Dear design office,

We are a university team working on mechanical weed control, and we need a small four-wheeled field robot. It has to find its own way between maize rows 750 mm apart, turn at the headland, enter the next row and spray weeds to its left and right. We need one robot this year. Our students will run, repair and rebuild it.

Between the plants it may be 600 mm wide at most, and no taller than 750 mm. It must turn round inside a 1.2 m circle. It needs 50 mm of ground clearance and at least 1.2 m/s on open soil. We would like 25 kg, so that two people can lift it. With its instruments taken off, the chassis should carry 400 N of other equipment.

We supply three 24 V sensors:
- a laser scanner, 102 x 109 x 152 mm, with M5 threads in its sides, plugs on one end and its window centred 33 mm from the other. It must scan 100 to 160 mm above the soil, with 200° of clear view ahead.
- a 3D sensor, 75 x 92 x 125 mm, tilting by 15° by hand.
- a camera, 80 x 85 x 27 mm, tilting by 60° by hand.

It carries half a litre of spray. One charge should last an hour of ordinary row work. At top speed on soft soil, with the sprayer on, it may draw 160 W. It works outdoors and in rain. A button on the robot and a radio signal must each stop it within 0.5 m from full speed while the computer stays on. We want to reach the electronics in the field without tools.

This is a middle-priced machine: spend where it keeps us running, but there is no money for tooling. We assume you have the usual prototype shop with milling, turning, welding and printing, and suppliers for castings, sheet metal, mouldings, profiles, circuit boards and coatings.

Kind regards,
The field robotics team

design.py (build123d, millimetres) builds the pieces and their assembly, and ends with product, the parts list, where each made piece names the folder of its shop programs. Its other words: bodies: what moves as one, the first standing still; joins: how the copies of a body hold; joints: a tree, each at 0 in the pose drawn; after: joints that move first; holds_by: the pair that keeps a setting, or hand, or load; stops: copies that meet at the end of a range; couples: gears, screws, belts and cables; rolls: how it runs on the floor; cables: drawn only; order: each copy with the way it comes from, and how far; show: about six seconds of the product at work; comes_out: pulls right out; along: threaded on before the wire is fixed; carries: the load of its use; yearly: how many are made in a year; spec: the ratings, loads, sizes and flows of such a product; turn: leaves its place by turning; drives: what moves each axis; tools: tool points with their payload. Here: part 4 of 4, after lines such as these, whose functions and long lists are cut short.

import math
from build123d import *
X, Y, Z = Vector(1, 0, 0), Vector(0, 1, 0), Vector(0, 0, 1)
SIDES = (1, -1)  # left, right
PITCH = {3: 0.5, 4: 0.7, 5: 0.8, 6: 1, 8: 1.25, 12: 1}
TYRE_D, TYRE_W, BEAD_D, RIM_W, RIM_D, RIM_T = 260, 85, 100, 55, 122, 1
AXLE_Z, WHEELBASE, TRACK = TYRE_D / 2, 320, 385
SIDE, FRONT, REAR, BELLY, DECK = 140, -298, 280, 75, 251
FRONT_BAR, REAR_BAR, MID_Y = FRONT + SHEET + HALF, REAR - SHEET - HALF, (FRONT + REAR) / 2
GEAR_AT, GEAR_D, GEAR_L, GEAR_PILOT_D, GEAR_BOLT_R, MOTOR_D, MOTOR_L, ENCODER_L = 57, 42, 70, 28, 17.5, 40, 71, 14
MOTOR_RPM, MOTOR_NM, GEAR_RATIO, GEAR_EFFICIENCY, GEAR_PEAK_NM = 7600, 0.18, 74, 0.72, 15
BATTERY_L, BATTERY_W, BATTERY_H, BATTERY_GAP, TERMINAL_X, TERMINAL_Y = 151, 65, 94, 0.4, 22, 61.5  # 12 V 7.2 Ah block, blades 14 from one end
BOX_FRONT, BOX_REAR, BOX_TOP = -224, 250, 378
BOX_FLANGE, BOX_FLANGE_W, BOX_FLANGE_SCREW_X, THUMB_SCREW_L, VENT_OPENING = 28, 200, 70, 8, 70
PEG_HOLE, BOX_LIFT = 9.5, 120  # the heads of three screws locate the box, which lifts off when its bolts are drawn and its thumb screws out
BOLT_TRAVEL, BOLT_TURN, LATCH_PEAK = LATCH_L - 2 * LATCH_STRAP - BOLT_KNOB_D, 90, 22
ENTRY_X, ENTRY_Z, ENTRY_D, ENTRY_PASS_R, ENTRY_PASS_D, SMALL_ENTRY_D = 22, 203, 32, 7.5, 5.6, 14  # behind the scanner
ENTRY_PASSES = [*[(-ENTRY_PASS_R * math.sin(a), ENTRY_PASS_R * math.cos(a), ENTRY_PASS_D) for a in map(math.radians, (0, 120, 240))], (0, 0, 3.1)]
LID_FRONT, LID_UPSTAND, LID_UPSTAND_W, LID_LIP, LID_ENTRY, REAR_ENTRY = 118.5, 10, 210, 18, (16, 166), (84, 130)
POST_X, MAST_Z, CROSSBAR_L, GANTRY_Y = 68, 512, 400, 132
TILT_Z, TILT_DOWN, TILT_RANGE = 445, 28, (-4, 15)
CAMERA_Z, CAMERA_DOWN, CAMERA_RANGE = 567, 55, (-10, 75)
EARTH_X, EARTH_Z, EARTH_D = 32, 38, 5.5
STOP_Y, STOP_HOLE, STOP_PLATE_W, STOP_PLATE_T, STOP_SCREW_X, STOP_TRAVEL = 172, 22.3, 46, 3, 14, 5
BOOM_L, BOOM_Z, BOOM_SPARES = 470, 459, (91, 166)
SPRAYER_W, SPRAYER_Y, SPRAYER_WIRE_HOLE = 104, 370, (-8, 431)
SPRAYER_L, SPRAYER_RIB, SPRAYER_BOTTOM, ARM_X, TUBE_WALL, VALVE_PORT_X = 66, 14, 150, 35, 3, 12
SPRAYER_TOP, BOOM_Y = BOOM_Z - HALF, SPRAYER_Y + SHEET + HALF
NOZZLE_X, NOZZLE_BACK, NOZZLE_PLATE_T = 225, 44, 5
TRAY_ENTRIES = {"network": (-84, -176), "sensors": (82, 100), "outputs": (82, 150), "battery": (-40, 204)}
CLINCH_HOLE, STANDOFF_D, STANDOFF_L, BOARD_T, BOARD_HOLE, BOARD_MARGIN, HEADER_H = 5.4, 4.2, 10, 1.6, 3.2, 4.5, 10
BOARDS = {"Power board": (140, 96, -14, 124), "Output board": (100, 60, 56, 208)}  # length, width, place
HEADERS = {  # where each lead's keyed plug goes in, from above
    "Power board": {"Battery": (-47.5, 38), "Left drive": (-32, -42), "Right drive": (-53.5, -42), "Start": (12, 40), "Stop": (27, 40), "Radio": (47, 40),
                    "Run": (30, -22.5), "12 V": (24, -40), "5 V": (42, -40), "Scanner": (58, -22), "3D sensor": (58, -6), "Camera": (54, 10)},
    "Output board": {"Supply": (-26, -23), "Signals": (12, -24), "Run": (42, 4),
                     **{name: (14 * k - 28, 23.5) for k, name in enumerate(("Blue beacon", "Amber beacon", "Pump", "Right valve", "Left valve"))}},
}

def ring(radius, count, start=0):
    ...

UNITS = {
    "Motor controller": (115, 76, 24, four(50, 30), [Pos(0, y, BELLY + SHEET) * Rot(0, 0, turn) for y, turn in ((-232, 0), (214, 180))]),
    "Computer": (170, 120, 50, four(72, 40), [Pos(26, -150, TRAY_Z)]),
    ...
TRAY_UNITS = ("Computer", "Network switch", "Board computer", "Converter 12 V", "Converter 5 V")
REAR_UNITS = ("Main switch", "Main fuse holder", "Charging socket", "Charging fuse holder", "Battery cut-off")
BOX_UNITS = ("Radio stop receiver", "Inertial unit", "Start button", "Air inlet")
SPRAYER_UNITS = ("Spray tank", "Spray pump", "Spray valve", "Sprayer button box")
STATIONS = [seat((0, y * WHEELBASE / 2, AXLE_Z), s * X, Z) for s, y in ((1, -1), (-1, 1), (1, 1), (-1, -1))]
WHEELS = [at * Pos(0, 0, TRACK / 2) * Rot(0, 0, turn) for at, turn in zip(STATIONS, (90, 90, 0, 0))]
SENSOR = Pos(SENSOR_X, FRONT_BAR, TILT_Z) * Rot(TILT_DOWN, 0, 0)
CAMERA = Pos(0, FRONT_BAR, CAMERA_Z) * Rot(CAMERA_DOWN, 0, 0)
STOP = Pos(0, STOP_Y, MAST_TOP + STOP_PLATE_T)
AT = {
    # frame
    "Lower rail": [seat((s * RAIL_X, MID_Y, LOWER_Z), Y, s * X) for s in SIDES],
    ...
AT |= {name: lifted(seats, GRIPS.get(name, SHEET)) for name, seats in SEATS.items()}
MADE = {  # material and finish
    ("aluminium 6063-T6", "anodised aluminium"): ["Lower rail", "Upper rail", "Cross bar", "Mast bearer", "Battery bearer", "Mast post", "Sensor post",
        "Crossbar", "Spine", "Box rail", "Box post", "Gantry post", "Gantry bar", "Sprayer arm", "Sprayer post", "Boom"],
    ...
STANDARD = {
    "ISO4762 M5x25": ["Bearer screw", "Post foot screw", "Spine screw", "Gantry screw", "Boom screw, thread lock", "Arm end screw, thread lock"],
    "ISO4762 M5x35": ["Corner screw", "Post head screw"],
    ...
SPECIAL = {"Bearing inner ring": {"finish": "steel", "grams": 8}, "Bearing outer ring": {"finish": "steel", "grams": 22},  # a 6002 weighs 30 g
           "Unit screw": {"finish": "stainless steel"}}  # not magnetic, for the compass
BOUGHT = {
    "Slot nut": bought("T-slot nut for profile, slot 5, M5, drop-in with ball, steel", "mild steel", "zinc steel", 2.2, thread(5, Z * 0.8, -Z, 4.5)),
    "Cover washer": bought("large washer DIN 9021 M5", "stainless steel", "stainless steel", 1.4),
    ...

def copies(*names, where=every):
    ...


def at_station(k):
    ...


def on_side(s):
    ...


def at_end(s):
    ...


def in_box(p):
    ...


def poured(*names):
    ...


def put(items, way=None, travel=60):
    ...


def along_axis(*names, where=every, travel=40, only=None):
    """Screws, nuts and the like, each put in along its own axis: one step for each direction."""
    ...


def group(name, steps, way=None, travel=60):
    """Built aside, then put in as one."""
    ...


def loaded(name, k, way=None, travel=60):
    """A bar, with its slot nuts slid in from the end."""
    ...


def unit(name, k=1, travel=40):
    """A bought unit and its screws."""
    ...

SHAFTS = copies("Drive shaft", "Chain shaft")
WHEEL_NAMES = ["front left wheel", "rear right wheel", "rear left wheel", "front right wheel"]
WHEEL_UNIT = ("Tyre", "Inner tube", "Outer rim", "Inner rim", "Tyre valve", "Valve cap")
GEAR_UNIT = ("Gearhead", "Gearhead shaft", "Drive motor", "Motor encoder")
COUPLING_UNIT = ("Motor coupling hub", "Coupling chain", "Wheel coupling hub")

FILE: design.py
BOX_PARTS = ("Box rail", "Box post", "Left box side", "Right box side", "Box front", "Box rear", "Box lid", "Box end screw, thread lock",
             "Box side screw, thread lock", "Box side washer", "Box post screw, thread lock", "Box peg screw, thread lock", "Barrel bolt plate", "Latch screw, thread lock",
             "Latch nut", "Clear cover", "Nose sealant", "Rear sealant", "Cover washer", "Cover screw", "Fan frame", "Fan rotor", "Fan screw", "Rain hood",
             "Hood washer", "Hood screw", "Hood nut", "Hook-and-loop pad", "Gantry post", "Gantry bar", "Gantry screw", "Spine", "Spine screw",
             "Spine peg screw, thread lock", "Stop plate", "Stop plate screw, thread lock", "Emergency stop body", "Emergency stop nut",
             "Emergency stop contacts", *BOX_UNITS)
BOLTS, THUMB_SCREWS = ("left bolt", "right bolt"), ("left thumb screw", "right thumb screw")


def wheel_body(k):
    own = [f"{name}-{k + 1}" for name in ("Gearhead shaft", "Coupling key", *COUPLING_UNIT)] + copies("Coupling set screw, thread lock",
        where=at_station(k)) if k < 2 else []
    return [SHAFTS[k], *own, *copies("Bearing inner ring", "Sprocket", "Sprocket key", "Sprocket set screw, thread lock", "Shaft spacer", "Hub", "Hub key",
                                     "Hub washer", "Hub screw, thread lock", "Rim bolt, thread lock", *WHEEL_UNIT, where=at_station(k))]


def side_drive(s):
    """One side's rails with their two shafts, chain and gear motor."""
    side, out = SIDES.index(s), s * X
    n, stations = side + 1, (side, side + 2)
    steps = [*loaded("Lower rail", n), *loaded("Upper rail", n, Z)]
    for k in stations:
        here = at_station(k)
        steps += [*group(f"inner block {k + 1}", [put([f"Inner bearing block-{k + 1}"]), put(copies("Dowel", where=here), out, 30)], -out),
                  *group(f"shaft {k + 1}", [put([SHAFTS[k]]), put(copies("Sprocket key", where=here), Z, 10), put([f"Sprocket-{k + 1}"], out, 100),
                                            *along_axis("Sprocket set screw, thread lock", where=here),
                                            put([f"Shaft spacer-{k + 1}"], out, 90), put([f"Bearing inner ring-{k + 5}", f"Bearing outer ring-{k + 5}"], out, 90),
                                            put([f"Bearing inner ring-{k + 1}", f"Bearing outer ring-{k + 1}"], -out, 40)], out, 70)]
    steps.append({"put": [f"Roller chain-{n}"], "in_place": "opened"})
    for k in stations:
        steps += [put([f"Outer bearing block-{k + 1}"], out, 90), *along_axis("Outer block screw, thread lock", where=at_station(k)),
                  put([f"Shaft seal-{k + 1}"], out, 70), put([f"Axle gasket-{k + 1}"], out, 70)]
    here = at_station(side)
    return steps + [put([f"Coupling key-{n}"], Z, 10), put([f"Wheel coupling hub-{n}"], -out, 30), *along_axis("Coupling set screw, thread lock", only=[n + 2]),
                    *group(f"gear motor {n}", [put([f"{name}-{n}" for name in GEAR_UNIT]), put([f"Motor mount-{n}"], out, 40),
                                               *along_axis("Gearhead screw, thread lock", where=here, travel=50), put([f"Motor coupling hub-{n}"], out, 50),
                                               *along_axis("Coupling set screw, thread lock", only=[n])], -Z, 80),
                    *along_axis("Mount screw, thread lock", where=here, travel=60), {"put": [f"Coupling chain-{n}"], "in_place": "opened"}]


def box_half(s):
    n, here = SIDES.index(s) + 1, on_side(s)
    return [*loaded("Box rail", n), *loaded("Box post", 2 * n - 1, -Z), *loaded("Box post", 2 * n, -Z),
            put(copies("Left box side", "Right box side", where=here), s * X), *along_axis("Box side washer", "Box side screw, thread lock", where=here),
            *unit("Radio stop receiver" if s > 0 else "Inertial unit")]


ORDER = [
    *side_drive(1),
    *loaded("Battery bearer", 1, -X), *loaded("Battery bearer", 2, -X), *along_axis("Bearer screw", where=on_side(1)),
    *group("right drive", side_drive(-1), -X, 220), *along_axis("Bearer screw", where=on_side(-1)),
    *loaded("Cross bar", 1, -Y), *loaded("Cross bar", 2, -Y), *loaded("Cross bar", 3, Y),
    *group("floor", [put(["Floor-1"]), *unit("Motor controller", 1), *unit("Motor controller", 2)], -Z), *along_axis("Floor screw, thread lock"),
    put(["Battery bed-1"], Z, 120), put(["Battery-1"], Z, 120), put(["Battery-2"], Z, 120),
    *[step for n in (1, 2) for step in group(f"strap {n}", [put([f"Battery strap-{n}"]), put([f"Foam strip-{n}"], -Z, 100)], Z, 120)],
    *along_axis("Strap screw, thread lock", travel=110),
    *group("front wall", [put(["Front panel-1"]), *along_axis("Entry grommet"), *loaded("Mast bearer", 1, Y, 90), put(["Mast post-1", "Sensor post-1"], Z),
                          *along_axis("Post foot screw"),
                          put(["Bolt keeper-1"], Z), *along_axis("Keeper screw", "Keeper nut")], -Y, 100),
    put(["Left cheek bracket-1", "Right cheek bracket-1"], -Y), *along_axis("Bracket screw, thread lock"),
    *group("rear wall", [put(["Rear panel-1"]), *along_axis("Box flange nut", travel=10), *along_axis("Small grommet", only=[1]),
                         *[step for name in REAR_UNITS for step in unit(name, travel=60)], put(["Socket cap-1"], Y, 20),
                         put(["Sprayer bearer-1"], -Y), put(copies("Sprayer arm"), Y),
                         *along_axis("Arm root screw, thread lock")], Y),
    *along_axis("Rear panel screw, thread lock"),
    *[step for s, name in zip(SIDES, ("Left panel", "Right panel")) for step in group(name.lower(),
        [put([name + "-1"]), *along_axis("Tray nut", where=on_side(s), travel=10)], s * X, 110)],
    *along_axis("Low corner screw", "Corner washer", "Corner screw", "Top corner screw, thread lock", "Blanking plug"),
    *poured("Front seam sealant", "Rear seam sealant"),
    *group("scanner", [put(copies("Laser scanner base", "Laser scanner housing", "Laser scanner display", "Laser scanner window")), put(["Cheek-1"], X),
                       put(["Cheek-2"], -X), *along_axis("Scanner front screw, thread lock"),
                       put(["Guard rod-1"], -Y), put(copies("Rod nut"), -Y), *along_axis("Rod screw"), put(["Scanner supply plug-1", "Sensor plug-1"], Z)], -Y, 130),
    *along_axis("Scanner rear screw", "Cheek bolt", "Cheek nut", travel=20),
    put(["Guard-1"], -Z), *along_axis("Guard screw", travel=15),
    *group("tray", [put(["Tray-1"]), put(copies("Standoff"), -Z, 20), *along_axis("Tray grommet"),
                    *[step for name in TRAY_UNITS for step in unit(name)],
                    put(copies(*BOARDS), Z), *along_axis("Board screw")], Z, 280), *along_axis("Tray screw"),
    *group("upper box", [*box_half(1), *group("box front", [put(["Box front-1"]), *along_axis("Latch nut", travel=10)], -Y),
                         *group("right box half", box_half(-1), -X),
                         *group("box rear", [put(["Box rear-1"]), *unit("Start button"), *unit("Air inlet")], Y),
                         *group("lid", [put(["Box lid-1"]), *along_axis("Small grommet", only=[2])], Z, 40),
                         *along_axis("Box end screw, thread lock", "Box peg screw, thread lock"), *along_axis("Box post screw, thread lock", where=at_end(1)),
                         put(copies("Gantry post"), Z), *along_axis("Gantry screw", only=[1, 2]), *loaded("Gantry bar", 1, Z),
                         *along_axis("Gantry screw", only=[3, 4])], Z, 280),
    *along_axis("Thumb screw", travel=20),
    *[put([f"Barrel bolt plate-{n}", f"Barrel bolt-{n}"], s * X, 90) for n, s in enumerate(SIDES, 1)], *along_axis("Latch screw, thread lock", travel=15),
    *along_axis("Box post screw, thread lock", where=at_end(-1)),
    *group("cover", [put(["Clear cover-1"]), put(["Fan frame-1", "Fan rotor-1"], Z), *along_axis("Fan screw"), put(["Rain hood-1"], Z),
                     *along_axis("Hood washer", "Hood screw", "Hood nut", "Hook-and-loop pad", travel=15)], Z, 160),
    *along_axis("Cover washer", "Cover screw"), *poured("Nose sealant", "Rear sealant"),
    *group("crossbar", [*loaded("Crossbar", 1), put(copies("Camera bracket"), Z), *along_axis("Camera bracket screw, thread lock"), put(["Spine rest-1"], -Z),
                        *along_axis("Spine rest screw, thread lock")], Z),
    *along_axis("Post head screw"), *group("spine", [*loaded("Spine", 1), *along_axis("Spine peg screw, thread lock")], Z), *along_axis("Spine screw"),
    {"put": copies("Cable tie"), "in_place": "tied"},
    *group("stop button", [put(["Stop plate-1"]), put(copies("Emergency stop body", "Emergency stop button"), Z), put(["Emergency stop nut-1"], -Z),
                           put(["Emergency stop contacts-1"], -Z)], Z),
    *along_axis("Stop plate screw, thread lock"),
    *group("3D sensor", [put(["Tilt plate-1"]), put(["Pivot disc-1"], X), *along_axis("Pivot disc screw, thread lock"),
                         put(["Clamp block-1"], X), *along_axis("Tilt screw", travel=25),  # later the sensor's nut would bar its way
                         *group("sensor", [put(["3D sensor-1", "3D sensor window-1"]), *along_axis("Sensor stud", "Sensor spacer"),
                                           *along_axis("Sensor plug", only=[2, 3])], -X),
                         *along_axis("Sensor washer", "Sensor nut")], -Y, 60),
    put(["Washer plate-1"], X), *along_axis("Clamp block washer", "Clamp block screw"),
    *group("camera", [put(["Camera-1", "Camera lens-1"]), put(["Camera cradle-1"], -Plane(CAMERA).z_dir),
                      *along_axis("Camera screw, thread lock", "Camera terminal plug", "Camera network plug", "Blade terminal"),
                      put(["Blade receptacle-1"], X, 20)], -Y),
    *along_axis("Camera pivot screw", "Camera pivot nut", travel=14),
    put(copies("Beacon spacer"), Z), put(["Beacon base-1", "Amber beacon lens-1"], Z), put(["Beacon base-2", "Blue beacon lens-1"], Z), *along_axis("Beacon screw"),
    *group("sprayer", [put(["Sprayer housing-1"]), *along_axis("Small grommet", only=[3]), *[step for name in SPRAYER_UNITS[::-1] for step in unit(name)],
                       put(copies("Sprayer post"), Y, 80),
                       *loaded("Boom", 1, Z), *along_axis("Boom screw, thread lock"), put(copies("Nozzle plate"), -Z),
                       *along_axis("Nozzle plate screw", "Spray nozzle")], Y, 110),
    *along_axis("Arm end screw, thread lock"),
    put(copies("Hub key"), Z, 10),
    *[step for s in SIDES for step in (put(copies("Hub", where=on_side(s)), s * X), *along_axis("Hub washer", "Hub screw, thread lock", where=on_side(s)))],
    *[put(copies(*WHEEL_UNIT, where=at_station(k)), Plane(STATIONS[k]).z_dir, 90) for k in range(4)], *along_axis("Rim bolt, thread lock"),
]

JOINS = [
    *[[f"Bearing inner ring-{k + 1 + 4 * j}", SHAFTS[k], "press"] for k in range(4) for j in range(2)],
    *[[f"Shaft seal-{k + 1}", f"Outer bearing block-{k + 1}", "press"] for k in range(4)],
    *[[pin, f"Inner bearing block-{k + 1}", "press"] for k in range(4) for pin in copies("Dowel", where=at_station(k))],
    # nuts and standoffs are self-clinching: the sheet flows into a groove in them as they are pressed
    *[[nut, f"{name} panel-1", "press"] for s, name in zip(SIDES, ("Left", "Right")) for nut in copies("Tray nut", where=on_side(s))],
    *[[nut, "Rear panel-1", "press"] for nut in copies("Box flange nut")],
    *[[nut, "Box front-1", "press"] for nut in copies("Latch nut")],
    *[[standoff, "Tray-1", "press"] for standoff in copies("Standoff")],
    *[[grommet, "Front panel-1", "press"] for grommet in copies("Entry grommet")],
    *[[grommet, "Tray-1", "press"] for grommet in copies("Tray grommet")],
    *[[grommet, sheet + "-1", "press"] for grommet, sheet in zip(copies("Small grommet"), ("Rear panel", "Box lid", "Sprayer housing"))],
    *[[plug, f"{name} panel-1", "press"] for s, name in zip(SIDES, ("Left", "Right")) for plug in copies("Blanking plug", where=on_side(s))],
    *[[tie, "Crossbar-1", "tie"] for tie in copies("Cable tie")],
    *[[plug, "Camera-1", "press"] for plug in copies("Camera terminal plug", "Camera network plug")],  # both also latch
    ["Blade terminal-1", "Camera-1", "press"], ["Blade receptacle-1", "Blade terminal-1", "press"],
    *[[f"{end} seam sealant-{n}", f"{panel} panel-1", "glue"] for end in ("Front", "Rear") for n, side in ((1, "Left"), (2, "Right")) for panel in (end, side)],
    *[[f"{name} sealant-1", other, "glue"] for name, sheet in (("Nose", "Box front-1"), ("Rear", "Box lid-1")) for other in ("Clear cover-1", sheet)],
    *[[f"Tyre valve-{k + 1}", f"Inner tube-{k + 1}", "glue"] for k in range(4)],  # vulcanised on by the tube's maker
    *[[f"Foam strip-{n}", f"Battery strap-{n}", "glue"] for n in (1, 2)],
    ["Hook-and-loop pad-1", "Rain hood-1", "glue"],
]


# ---- cables and hoses

def lead(d, colour, out, *stations, into, body="chassis", held=1):
    """A cable that leaves its first point along out and enters its last along into. A station is a point, or a point and the cable's way there.

    So many of the first points are held by the body, the others by the chassis.
    """
    points = [Vector(s[0] if len(tuple(s)) == 2 else s) for s in stations]
    ways = [out, *[Vector(s[1]) if len(tuple(s)) == 2 else (b - a).normalized() + (c - b).normalized()
                   for s, a, b, c in zip(stations[1:], points, points[1:], points[2:])], into]
    return {"d": d, "finish": f"{colour} plastic",
            "through": [[body if k < held else "chassis", [round(v, 1) for v in p], [round(v, 2) for v in way.normalized()]]
                        for k, (p, way) in enumerate(zip(points, ways))]}


def lane(stations, u, v):
    """A cable's place in a bundle that runs through these points with these ways: u across it, at first along x."""
    across, places = X, []
    for point, way in stations:
        way = Vector(way).normalized()
        across = (across - way * across.dot(way)).normalized()
        places.append((Vector(point) + across * u + across.cross(way) * v, way))
    return places


def header(board, name, aside=0):
    x, y = HEADERS[board][name]
    return Vector(BOARDS[board][2] + x + aside, BOARDS[board][3] + y, DECK + STANDOFF_L + BOARD_T + HEADER_H)


def power(name, aside=0):
    return header("Power board", name, aside)


def output(name, aside=0):
    return header("Output board", name, aside)


def on(name, x, y, z, k=1):
    """A point of a copy."""
    return (AT[name][k - 1] * Pos(x, y, z)).position


def stud(name, x, y=0):
    return on(name, x, y, UNITS[name][2] + 8)


def top(name, x):
    """A socket or terminal on top of a unit."""
    return on(name, x, 0, UNITS[name][2] + (0 if name in ("Network switch", "Board computer") else 8))


def computer(k):
    return on("Computer", -UNITS["Computer"][0] / 2, 20 * k - 30, 16)


def through(point, way):
    """Straight through a grommet."""
    return [(Vector(point) + way * step, way) for step in (-3, 4)]


def tray(name, u=0, v=0, way=Z):
    x, y = TRAY_ENTRIES[name]
    return through((x + u, y + v, DECK), way)


def entry(s, opening, u=0, v=0):
    """Down behind the scanner and in through an opening of the grommet on that side; inside it sags, so that water drips off ahead of the controller"""
    dx, dz, _ = ENTRY_PASSES[opening]
    x, z = s * ENTRY_X + dx + u, ENTRY_Z + dz + v
    return [((x, FRONT - 23 + 0.3 * dz + v, z + 19), -Z), ((x, FRONT - 2, z), Y), ((x, FRONT + 3, z), Y), ((x, FRONT + 20, z - 2), Y)]


# Under the tray along the left side, clear of the batteries' way out
LEFT_RUN = [((40, -238, 218), (0.6, 0.8, 0.1)), ((96, -140, 220), Y), ((96, 40, 220), Y)]


def to_power(u, v):
    """On along the left side and up through the tray."""
    x, y = TRAY_ENTRIES["sensors"]
    return lane([*LEFT_RUN, ((x + 5, y - 16, 224), (-0.3, 0.85, 0.4)), ((x, y, DECK - 3), Z), ((x, y, DECK + 18), Z)], u, v)


def to_switch(u, v, rise, port):
    """Across behind the front panel, up through the tray and into the network switch."""
    x, y = TRAY_ENTRIES["network"]
    socket = top("Network switch", 18 * port - 36)
    return [*lane([((-40, -232, 200), (-0.7, 0.7, 0)), ((x + 6, y - 8, 218), (-0.35, 0.45, 0.8)), ((x, y, DECK - 3), Z), ((x, y, DECK + 40), Z)], u, v),
            ((socket.X + 4, (y + socket.Y) / 2, rise), Y), socket]


def motor_leads(k):
    """From a controller to its motor and encoder"""
    def at(x, y, z):
        return on("Motor controller", x, y, z, k)
    return [*[lead(3, colour, Z, at(-18 + 3 * s, -30, 32), at(-28 + 3 * s, -14, 84), at(-64 + 3 * s, 40, 108 - 3 * s),
                   on("Drive motor", 26, 5.5 * s, 5.3 - MOTOR_L, k), into=-Z) for s, colour in zip(SIDES, ("red", "black"))],
            lead(4, "grey", Z, at(12, -30, 32), at(0, -18, 92), at(-66, 46, 122), on("Motor encoder", 30, 0, -ENCODER_L / 2, k), into=-Z)]


def hose(s):
    """From the valve, along the back of the boom and in a loop into its nozzle."""
    r, back = 17, BOOM_Y + NOZZLE_BACK
    stations = [((14, 414, 416), (0.1, 0.7, 0.7)), ((26, 441, 440), (0.6, 0.3, 0.7)), ((56, 438, BOOM_Z), (0.8, -0.6, 0)), ((130, 395.5, BOOM_Z), X),
                ((NOZZLE_X + 12, 396, BOOM_Z), (1, 0.1, 0)),
                ((NOZZLE_X + 2 * r - 1, 407, BOOM_Z + r), (0, 0.45, 1)), ((NOZZLE_X + r, back - 5, BOOM_Z + 2 * r), (-1, 0.35, 0)), ((NOZZLE_X, back, BOOM_Z + r - 1), -Z)]
    return lead(6, "#5fd6a8", Z, on("Spray valve", -s * VALVE_PORT_X, 24, 28), *[tuple(Vector(s * x, y, z) for x, y, z in station) for station in stations],
                on("Spray nozzle", 0, 0, 10, SIDES.index(s) + 1), into=-Z)


def sprayer_lead(colour, out, start, behind, u, v, end):
    """Out through the sprayer's plate, down behind the box, in a drip loop through the rear panel and up to the output board."""
    (x, z), (rear_x, rear_z), (tray_x, tray_y) = SPRAYER_WIRE_HOLE, REAR_ENTRY, TRAY_ENTRIES["outputs"]
    run = [*through((x, SPRAYER_Y, z), -Y), ((8, 340, 426), (0.65, -0.7, -0.25)), ((72, 296, 412), (0.8, -0.45, -0.35)), ((112, 282, 370), (0.2, 0, -1)),
           ((116, 300, 250), (0, 0.25, -1)), ((112, 322, 146), (-0.2, 0, -1)), ((96, 308, rear_z - 6), (-0.6, -0.8, 0)), *through((rear_x, REAR, rear_z), -Y),
           ((80, 218, 176), (0, -0.6, 0.8)), *through((tray_x, tray_y + 5, DECK), Z), ((tray_x - 3, tray_y + 16, 310), (-0.1, 0.6, 0.8))]
    return lead(2.6, colour, out, start, *behind, *lane(run, u, v), ((end.X, end.Y - 26, 322 + 2 * v), Y), end, into=-Z)


def beacon_lead(k, over, u, name):
    """Along the crossbar, in a loop over it, down beside the camera's wires and on to the output board."""
    s, (x, y) = SIDES[k - 1], TRAY_ENTRIES["outputs"]
    return lead(2.8, "light grey", -Z, on("Beacon base", 0, 18, 0, k), (s * 128, -264, 518), ((s * 96, -273, MAST_Z), -s * X), *over,
                (53 + u, -258, 490), (50 + u, -246, 440), (47 + u, -247, 370), (40 + u, -280, 296), (23 + 10 * s, -311, 258), *entry(s, 3),
                *lane([*LEFT_RUN, ((92, 110, 214), (-0.2, 1, 0)), ((x, y - 6, DECK - 3), Z), ((x, y - 6, DECK + 30), Z)], u, -9),
                (output(name) + Vector(14, -40, 62 + u), (-0.5, 0.9, 0)), output(name), into=-Z)


SENSOR_DOWN = -Plane(SENSOR).z_dir
CAMERA_RUN = [((71, -285, 567), (-0.2, 0.3, -0.9)), ((54, -268, 526), (-0.3, 0.3, -0.9)), ((46, -252, 450), (0, 0.05, -1)), ((41, -254, 370), (-0.1, -0.25, -1)),
              ((35, -287, 296), (-0.1, -0.5, -0.85)), ((31, -312, 254), (-0.1, -0.35, -0.9))]
CAMERA_WIRES = {"red": (1, -1), "black": (-1, 1), "blue": (1, 1), "earth": (-1, -1)}  # their places in the bundle; blue is the ground of the camera's inputs


def camera_wire(pin, name, *start):
    u, v = (1.1 * n for n in CAMERA_WIRES[name])
    end = power("Camera", 5.08 * (pin - 1.5))
    return lead(2.2, "black" if name == "earth" else name, X, *start, *lane(CAMERA_RUN, u, v), *entry(1, 2, u, v), *to_power(u - 1, v - 5),
                (end + Vector(18, -13, 34 + pin), (-0.8, 0.6, 0)), end, into=-Z, body="camera")


def spiral_wrap(run, radius=3.2, pitch=16):
    """The band that is wound round a bundle of wires, drawn as a cord"""
    middle = Edge.make_spline([Vector(p) for p, _ in run], [Vector(way).normalized() for _, way in run])
    count = round(4 * middle.length / pitch)
    stations = [(middle @ (k / count), middle % (k / count)) for k in range(count + 1)]
    points = [lane(stations[:k + 1], *ring(radius, 1, 90 * k)[0])[-1][0] for k in range(count + 1)]
    return lead(1.4, "white", points[1] - points[0], *points, into=points[-1] - points[-2])


# Rails
#   24 V, 25 A fuse, 2.5 mm2 and more: two batteries in series > fuse holder > main switch > cut-off (opens under 21 V) > power board.
#   The charging socket lies across the fused battery, behind a 7.5 A fuse of its own.
#   24 V drives, 2 x 10 A fuses, behind two stop relays in series: 2 x 1.5 mm2 to each controller and each motor (6 A, 10 A at the peak of 15 N m).
#   24 V logic, 5 A fuse: scanner 0.4 A, 3D sensor 0.7 A, camera 0.2 A, radio receiver, stop circuit 0.1 A, both converters.
#   12 V, 5 A converter: computer 2.1 A, network switch 0.2 A, fan 0.2 A, output board 1.4 A (two beacons; pump and both valve coils behind a stop relay).
#   5 V, 3 A converter: board computer 0.8 A. The inertial unit draws from the computer's USB.
# Signals
#   Each encoder goes to its controller, each controller to the computer by USB. Scanner, 3D sensor, camera, board computer and computer meet at the switch.
#   The board computer sets the output board over I2C and reads there whether the robot is stopped. The sprayer's button lies in the pump's lead.
# Stop
#   Radio contact, stop button and a self-holding relay lie in series. Opening either contact drops both drive relays and the sprayer's relay, and all stay off
#   until the start button is pressed. The dropped relay lays 2.2 ohms across the drives, so the motors brake: 0.4 m from 1.4 m/s. There is no holding brake.
# Air
#   In through the filter in the box's rear, over boards and computer, out through the fan and under the rain hood, which stands 10 above it.
# Liquid
#   Tank > pump (2 bar, 0.5 l a minute) > double valve > left and right nozzle, in hose 6 x 4.
# Leads end in keyed plugs, battery leads in ring terminals and blade receptacles. Those of the upper box have slack for lifting it, and are then unplugged.
# Those that come up through the tray are unplugged before it is lifted, and slip down through its grommets.
# A lead that is the only one to its part is sheathed and holds all of that part's cores, drawn to the middle of its socket
CABLES = [
    # batteries
    lead(3.5, "black", Z, on("Battery", -TERMINAL_X, TERMINAL_Y, BATTERY_H + 7), ((0, MID_Y + TERMINAL_Y, 209), -X),
         on("Battery", TERMINAL_X, TERMINAL_Y, BATTERY_H + 7, 2), into=-Z),
    lead(4.5, "red", Z, on("Battery", -TERMINAL_X, TERMINAL_Y, BATTERY_H + 7, 2), ((-57, 80, 228), Y), (-78, 170, 232), stud("Main fuse holder", -10), into=Y),
    lead(4.5, "red", -Y, stud("Main fuse holder", 10), ((-68, 219, 213.5), -Z), stud("Main switch", 10), into=Y),
    lead(4.5, "red", -Y, stud("Main switch", -10), ((-56, 204, 192), X), stud("Battery cut-off", -24, 10), into=Y),
    lead(4.5, "black", Z, on("Battery", TERMINAL_X, TERMINAL_Y, BATTERY_H + 7), ((52, 80, 226), Y), (32, 180, 208), stud("Battery cut-off", 24, -10), into=Y),
    *[lead(4.5, colour, -Y, stud("Battery cut-off", 8 * s), (6 * s - 12, 218 - 3 * s, 214), *tray("battery", 3 * s, -3), ((3 * s - 51, 182, 306), (-0.5, -0.85, 0)),
           power("Battery", 3.6 * s), into=-Z) for s, colour in ((-1, "red"), (1, "black"))],
    lead(3.5, "red", -Y, stud("Charging socket", 10), ((88, 220, 214), Z), stud("Charging fuse holder", 10), into=Y),
    lead(3.5, "red", -Y, stud("Charging fuse holder", -10), ((40, 222, 236), -X), ((-46, 222, 238), -X), stud("Main fuse holder", 10), into=Y),
    lead(3.5, "black", -Y, stud("Charging socket", -10), ((46, 224, 197), -X), stud("Battery cut-off", 24, -10), into=Y),
    # drives
    lead(6.5, "black", Z, on("Motor controller", -40, -30, 32), ((-16, -256, 164), (0.8, 0.3, 0.5)), (56, -222, 196), *to_power(6, 4)[1:],
         ((44, 88, 334), (-1, -0.1, 0.15)), ((-16, 82, 328), (-1, 0, -0.3)), power("Left drive"), into=-Z),
    lead(6.5, "black", Z, on("Motor controller", -40, -30, 32, 2), ((22, 236, 160), (-0.7, -0.3, 0.6)), (-30, 215, 200), *tray("battery", 0, 6),
         ((-42, 186, 330), (-0.1, -1, 0.3)), ((-62, 112, 326), (-0.2, -1, -0.3)), power("Right drive"), into=-Z),
    *motor_leads(1), *motor_leads(2),
    lead(4, "grey", -X, computer(0), *tray("network", 10, -2, -Z), (-58, -190, 214), (10, -226, 186), ((40, -256, 150), (0.2, -0.3, -1)),
         on("Motor controller", 42, -30, 32), into=-Z),
    lead(4, "grey", -X, computer(1), *tray("network", 7, 7, -Z), ((-92, -126, 218), (-0.2, 1, 0)), ((-96, 110, 206), (0, 1, -0.1)), (-62, 222, 170),
         on("Motor controller", 42, -30, 32, 2), into=-Z),
    # supplies and data on the tray
    lead(4.5, "black", Z, power("12 V"), ((40, 78, 346), (1, -0.1, 0.2)), ((110, 30, 350), -Y), top("Converter 12 V", 26), into=-Z),
    lead(3, "black", Z, power("5 V"), ((60, 76, 322), (1, -0.2, 0.1)), ((94, 58, 322), (0.5, -0.8, -0.3)), top("Converter 5 V", 5), into=-Z),
    lead(4, "black", Z, top("Converter 12 V", -27), ((78, -98, 338), (-0.9, -0.4, 0)), ((-50, -100, 316), (-1, 0, -0.25)), ((-78, -100, 286), -Z), computer(4), into=X),
    lead(3, "black", Z, top("Converter 12 V", -17), ((78, -92, 346), (-0.9, -0.4, 0)), ((-60, -94, 326), (-1, 0, -0.2)), ((-101, -94, 282), (-0.3, 0.2, -1)),
         on("Network switch", -50, 0, 14), into=Y),
    lead(3.5, "black", Z, top("Converter 12 V", 3), ((104, -6, 358), Y), ((104, 110, 346), (-0.1, 1, -0.1)), ((48, 176, 312), (-0.7, 0.4, -0.5)), output("Supply"), into=-Z),
    lead(3, "black", Z, top("Converter 5 V", -5), ((88, 66, 356), (-0.7, 0.7, 0)), ((-66, 78, 350), -X), top("Board computer", 0), into=-Z),
    lead(4, "grey", Z, top("Board computer", 28), ((-70, 126, 346), (1, 0.4, 0)), ((48, 172, 334), (1, 0.4, -0.4)), output("Signals"), into=-Z),
    lead(4, "black", Z, power("Run"), ((30, 140, 316), (0.4, 0.9, 0.1)), ((76, 206, 306), (0.9, 0.35, -0.2)), output("Run"), into=-Z),
    lead(4.5, "blue", -X, computer(3), ((-82, -114, 290), Z), ((-94, -88, 322), (-0.3, 1, 0)), top("Network switch", -36), into=-Z),
    lead(4.5, "blue", Z, top("Board computer", -28), ((-101, 32, 334), -Y), top("Network switch", 36), into=-Z),
    lead(6, "black", -Z, on("Emergency stop contacts", 0, 0, -34), (10, 168, 430), *through((*LID_ENTRY, BOX_TOP), -Z), ((-12, 178, 350), (-0.9, 0.35, -0.1)),
         ((-58, 204, 352), (-0.2, 1, -0.1)), ((-30, 232, 340), (1, 0.1, -0.25)), ((14, 216, 322), (0.3, -0.9, -0.3)), ((13, 184, 306), (0, -0.85, -0.5)), power("Stop"),
         into=-Z, body="upper box", held=4),
    lead(3, "black", -Y, top("Start button", 0), ((-98, 190, 340), (-0.3, -1, 0.1)), ((-88, 138, 360), (0.9, -0.4, 0.1)), ((-22, 148, 350), (0.8, 0.3, -0.5)),
         power("Start"), into=-Z, body="upper box"),
    lead(4, "grey", -X, top("Radio stop receiver", 0), ((96, 196, 304), Z), ((100, 214, 350), (-0.1, 0.3, 1)), ((64, 212, 364), (-1, -0.4, -0.2)),
         ((34, 176, 330), (-0.2, -0.5, -0.85)), power("Radio"), into=-Z, body="upper box"),
    lead(2.5, "black", -Z, on("Fan frame", 36, 36, 0), ((42, 8, 404), (0.2, 0.9, -0.3)), ((72, 68, 396), (0.9, 0.3, -0.2)), ((98, 4, 380), (0.1, -1, -0.3)),
         top("Converter 12 V", -7), into=-Z, body="upper box"),
    lead(4, "black", Y, on("Inertial unit", 37, 0, 11), ((-106, -30, 352), (0.7, 0, 0.7)), ((-84, -84, 364), (0.2, -1, -0.1)), ((-76, -140, 326), (0, -0.3, -1)),
         ((-74, -142, 286), -Z), computer(2), into=X, body="upper box"),
    # scanner
    *[lead(2.8, colour, Z, on("Scanner supply plug", 0, 0, 26) + X * a, (-18 + a, -343, 296 - a), (0, -333, 305 - a), (13 - a, -322, 288), (4 - a, -318, 256),
           *entry(-1, 2, -a), *to_power(-7 - a, 1), (power("Scanner") + Vector(16, -2 * a, 24), -X), power("Scanner", 1.8 * a), into=-Z)
      for a, colour in ((-1.4, "red"), (1.4, "black"))],
    lead(5.5, "#58d05a", Z, on("Sensor plug", 0, 0, 46), ((33, -343, 314), Z), ((29, -326, 331), (-0.2, 1, 0)), ((25, -309, 314), -Z), *entry(1, 0),
         *to_switch(-1, 8, 356, 3), into=-Z),
    # 3D sensor
    lead(5.5, "black", SENSOR_DOWN, on("Sensor plug", 0, 0, 46, 2), (-16, -264, 322), (-18, -296, 284), (-21, -314, 254), *entry(-1, 0), *to_power(-1, 5),
         (power("3D sensor") + Vector(18, -10, 30), (-0.85, 0.5, 0)), power("3D sensor"), into=-Z, body="3D sensor"),
    lead(5.5, "#2f6fd0", SENSOR_DOWN, on("Sensor plug", 0, 0, 46, 3), (16, -262, 322), (16, -294, 284), (16, -314, 254), *entry(1, 1), *to_switch(-3, 1, 346, 2),
         into=-Z, body="3D sensor"),
    # camera
    *[camera_wire(pin, name, on("Camera terminal plug", 4 * pin - 4, 0, 17), (70 + pin, -336 + 2 * pin, 612 + pin), (78 + pin, -308 + 2 * pin, 598 + pin))
      for pin, name in enumerate(("red", "black", "blue"))],
    camera_wire(3, "earth", on("Blade receptacle", 32, 0, EARTH_D / 2), ((100, -320, 586), (1, 0.4, 0.1)), ((102, -298, 590), (-0.7, 0.7, 0))),
    spiral_wrap(CAMERA_RUN),
    lead(5, "black", X, on("Camera network plug", 0, 0, 30), (92, -300, 578), (112, -240, 566), (128, -228, 530), (136, -262, 486), (138, -280, 446),
         (122, -302, 396), (88, -314, 360), (36, -320, 343), (-8, -321, 318), (-37, -318, 284), (-35, -317, 252),
         *entry(-1, 1), *to_switch(-5, -6, 336, 1), into=-Z, body="camera"),
    # beacons
    beacon_lead(1, [((52, -272, 516), (-0.9, 0, 0.4)), ((28, -276, 540), -X), ((17, -272, 526), (0.1, 0.3, -1)), ((36, -264, 506), (0.8, 0.2, -0.5))], 1.5,
                "Amber beacon"),
    beacon_lead(2, [((-48, -272, 519), (0.85, -0.1, 0.5)), ((-22, -282, 527), X), ((0, -282, 527), (1, 0, 0.2)), ((18, -281, 533), X),
                    ((40, -270, 520), (0.6, 0.4, -0.7))], -1.5, "Blue beacon"),
    # sprayer
    lead(2.6, "red", Y, on("Spray pump", 20, 3, 36), (3, 422, 340), (2, 420, 420), on("Sprayer button box", 1.5, 2, 0), into=Z),
    sprayer_lead("red", -Z, on("Sprayer button box", -1.5, -2, 0), [(-4, 404, 434)], 1.3, -1.3, output("Pump", 2.5)),
    sprayer_lead("black", Y, on("Spray pump", 20, -3, 36), [(-3, 422, 340), (-4, 416, 404), (-6, 396, 427)], 1.3, 1.3, output("Pump", -2.5)),
    sprayer_lead("grey", Z, on("Spray valve", VALVE_PORT_X, 16, 14), [(-12, 392, 410), (-10, 385, 427)], -1.3, 1.3, output("Right valve")),
    sprayer_lead("grey", Z, on("Spray valve", -VALVE_PORT_X, 16, 14), [(6, 396, 408), (-6, 391, 430)], -1.3, -1.3, output("Left valve")),
    lead(6, "#5fd6a8", -Z, on("Spray tank", 0, -50, 20), ((0, 350, 160), -Z), ((0, 374.6, 136), Y), ((0, 399.2, 160), Z), on("Spray pump", -40, 0, 28), into=Z),
    lead(6, "#5fd6a8", Z, on("Spray pump", 40, 0, 28), on("Spray valve", 0, -24, 28), into=Z),
    *[hose(s) for s in SIDES],
]

THUMB_SCREW_OUT = 360 * math.ceil(THUMB_SCREW_L / PITCH[4])
WHEEL_SPEED = round(MOTOR_RPM / GEAR_RATIO * 6)
WHEEL_TORQUE = round(MOTOR_NM * GEAR_RATIO * GEAR_EFFICIENCY, 1)

product = {
    "name": "Four-wheeled skid-steer agricultural field robot",
    "yearly": 1,
    "pieces": {
        **{name: {"folder": name.lower().replace(" ", "_"), "material": material, "finish": finish} for (material, finish), names in MADE.items() for name in names},
        **{name: {"bought": size, "finish": "zinc steel", **SPECIAL.get(name, {})} for size, names in STANDARD.items() for name in names},
        **BOUGHT,
    },
    "bodies": {
        "chassis": ["Lower rail-1"],
        **{name: wheel_body(k) for k, name in enumerate(WHEEL_NAMES)},
        "3D sensor": [*copies("3D sensor", "3D sensor window", "Tilt plate", "Pivot disc", "Pivot disc screw, thread lock", "Sensor spacer", "Sensor stud",
                              "Sensor washer", "Sensor nut"), "Sensor plug-2", "Sensor plug-3"],
        "camera": copies("Camera", "Camera lens", "Camera cradle", "Camera screw, thread lock", "Camera terminal plug", "Camera network plug", "Blade terminal",
                         "Blade receptacle"),
        "upper box": [*copies(*BOX_PARTS), *copies("Slot nut", "Unit screw", "Small grommet", where=in_box)],
        **{name: [copy] for name, copy in zip((*BOLTS, *THUMB_SCREWS), copies("Barrel bolt", "Thumb screw"))},
        "stop button": ["Emergency stop button-1"],
    },
    "joins": JOINS,
    "joints": [
        *[{"name": name, "type": "hinge", "on": "chassis", "moves": name, "at": list(at.position), "axis": [1, 0, 0]} for name, at in zip(WHEEL_NAMES, WHEELS)],
        {"name": "3D sensor tilt", "type": "hinge", "on": "chassis", "moves": "3D sensor", "at": list(AT["Clamp block"][0].position), "axis": [1, 0, 0],
         "range": list(TILT_RANGE),
         "holds_by": ["Tilt screw-1", "Pivot disc-1"]},
        {"name": "camera tilt", "type": "hinge", "on": "chassis", "moves": "camera", "at": list(CAMERA.position), "axis": [1, 0, 0], "range": list(CAMERA_RANGE),
         "holds_by": ["Camera bracket-1", "Camera cradle-1"]},
        *[{"name": name, "type": "screw", "on": "chassis", "moves": name, "at": list(at.position), "axis": [0, 0, 1], "pitch": PITCH[4],
           "range": [0, THUMB_SCREW_OUT], "comes_out": True} for name, at in zip(THUMB_SCREWS, AT["Thumb screw"])],
        {"name": "upper box", "type": "slide", "on": "chassis", "moves": "upper box", "at": [0, 0, DECK], "axis": [0, 0, 1], "range": [0, BOX_LIFT],
         "comes_out": True, "holds_by": "hand",
         "after": {**{f"{name}.slide": BOLT_TRAVEL for name in BOLTS}, **{name: THUMB_SCREW_OUT for name in THUMB_SCREWS}}},
        # the knob hangs in its notch, which keeps the bolt shot; it is turned up while the bolt is drawn, and drops into the other notch
        *[{"name": name, "type": "turn-slide", "on": "upper box", "moves": name, "at": list(at.position), "axis": [s, 0, 0],
           "range": {"slide": [0, BOLT_TRAVEL], "turn": sorted((0, -s * BOLT_TURN))}, "after": {f"{name}.turn": -s * BOLT_TURN}, "holds_by": "hand"}
          for name, at, s in zip(BOLTS, AT["Barrel bolt"], SIDES)],
        {"name": "stop button", "type": "slide", "on": "upper box", "moves": "stop button", "at": list(STOP.position), "axis": [0, 0, -1], "range": [0, STOP_TRAVEL]},
    ],
    "stops": [
        {"joint": "upper box", "at": 0, "between": ["Box post-1", "Left panel-1"]},
        *[{"joint": f"{name}.slide", "at": end, "between": [f"Barrel bolt-{n}", f"Barrel bolt plate-{n}"]} for n, name in enumerate(BOLTS, 1)
          for end in (0, BOLT_TRAVEL)],
        {"joint": "stop button", "at": STOP_TRAVEL, "between": ["Emergency stop button-1", "Emergency stop body-1"]},
    ],
    "couples": [{"follows": WHEEL_NAMES[k + 2], "drive": WHEEL_NAMES[k], "between": [f"Sprocket-{k + 3}", f"Sprocket-{k + 1}"], "belt": f"Roller chain-{k + 1}"}
                for k in range(2)],
    "drives": [{"joint": WHEEL_NAMES[k], "by": [f"Gearhead-{k + 1}", f"Gearhead shaft-{k + 1}"], "rated": WHEEL_TORQUE, "peak": GEAR_PEAK_NM, "speed": WHEEL_SPEED,
                "brake": False} for k in range(2)],
    "rolls": {"along": [0, -1, 0], "wheels": [[name, f"Tyre-{k}"] for k, name in enumerate(WHEEL_NAMES, 1)]},
    "tools": [{"on": "Spray tank-1", "at": list(AT["Spray tank"][0].position - Y * 40), "payload_kg": 0.5}],
    "carries": [{"on": copies("Upper rail"), "newtons": 400}],
    "cables": CABLES,
    "order": ORDER,
    "show": [
        {"move": {"3D sensor tilt": 12, "camera tilt": 15}, "seconds": 1},
        {"light": True, "seconds": 0.5},
        {"move": {"roll": 820}, "seconds": 2.5, "steady": True},
        {"move": {"3D sensor tilt": 0, "camera tilt": 0}, "seconds": 0.8},
        {"move": {"roll": 0}, "seconds": 2},
        {"move": {"stop button": STOP_TRAVEL}, "seconds": 0.3},
    ],
    # 160 W is the draw at top speed on soft soil with the sprayer on. A run through the rows draws about 100 W (65 W electronics, 30 W drives at 0.8 m/s,
    # 5 W sprayer), or 4.2 A, which these batteries give for an hour (4.4 Ah at that rate); at 21 V the cut-off opens
    "spec": {"size": [None, TRACK + TYRE_W, None], "grams": 25000, "volts": 24, "watts": 160, "run_hours": 1, "use": "vehicle, outdoor, wet"},
}
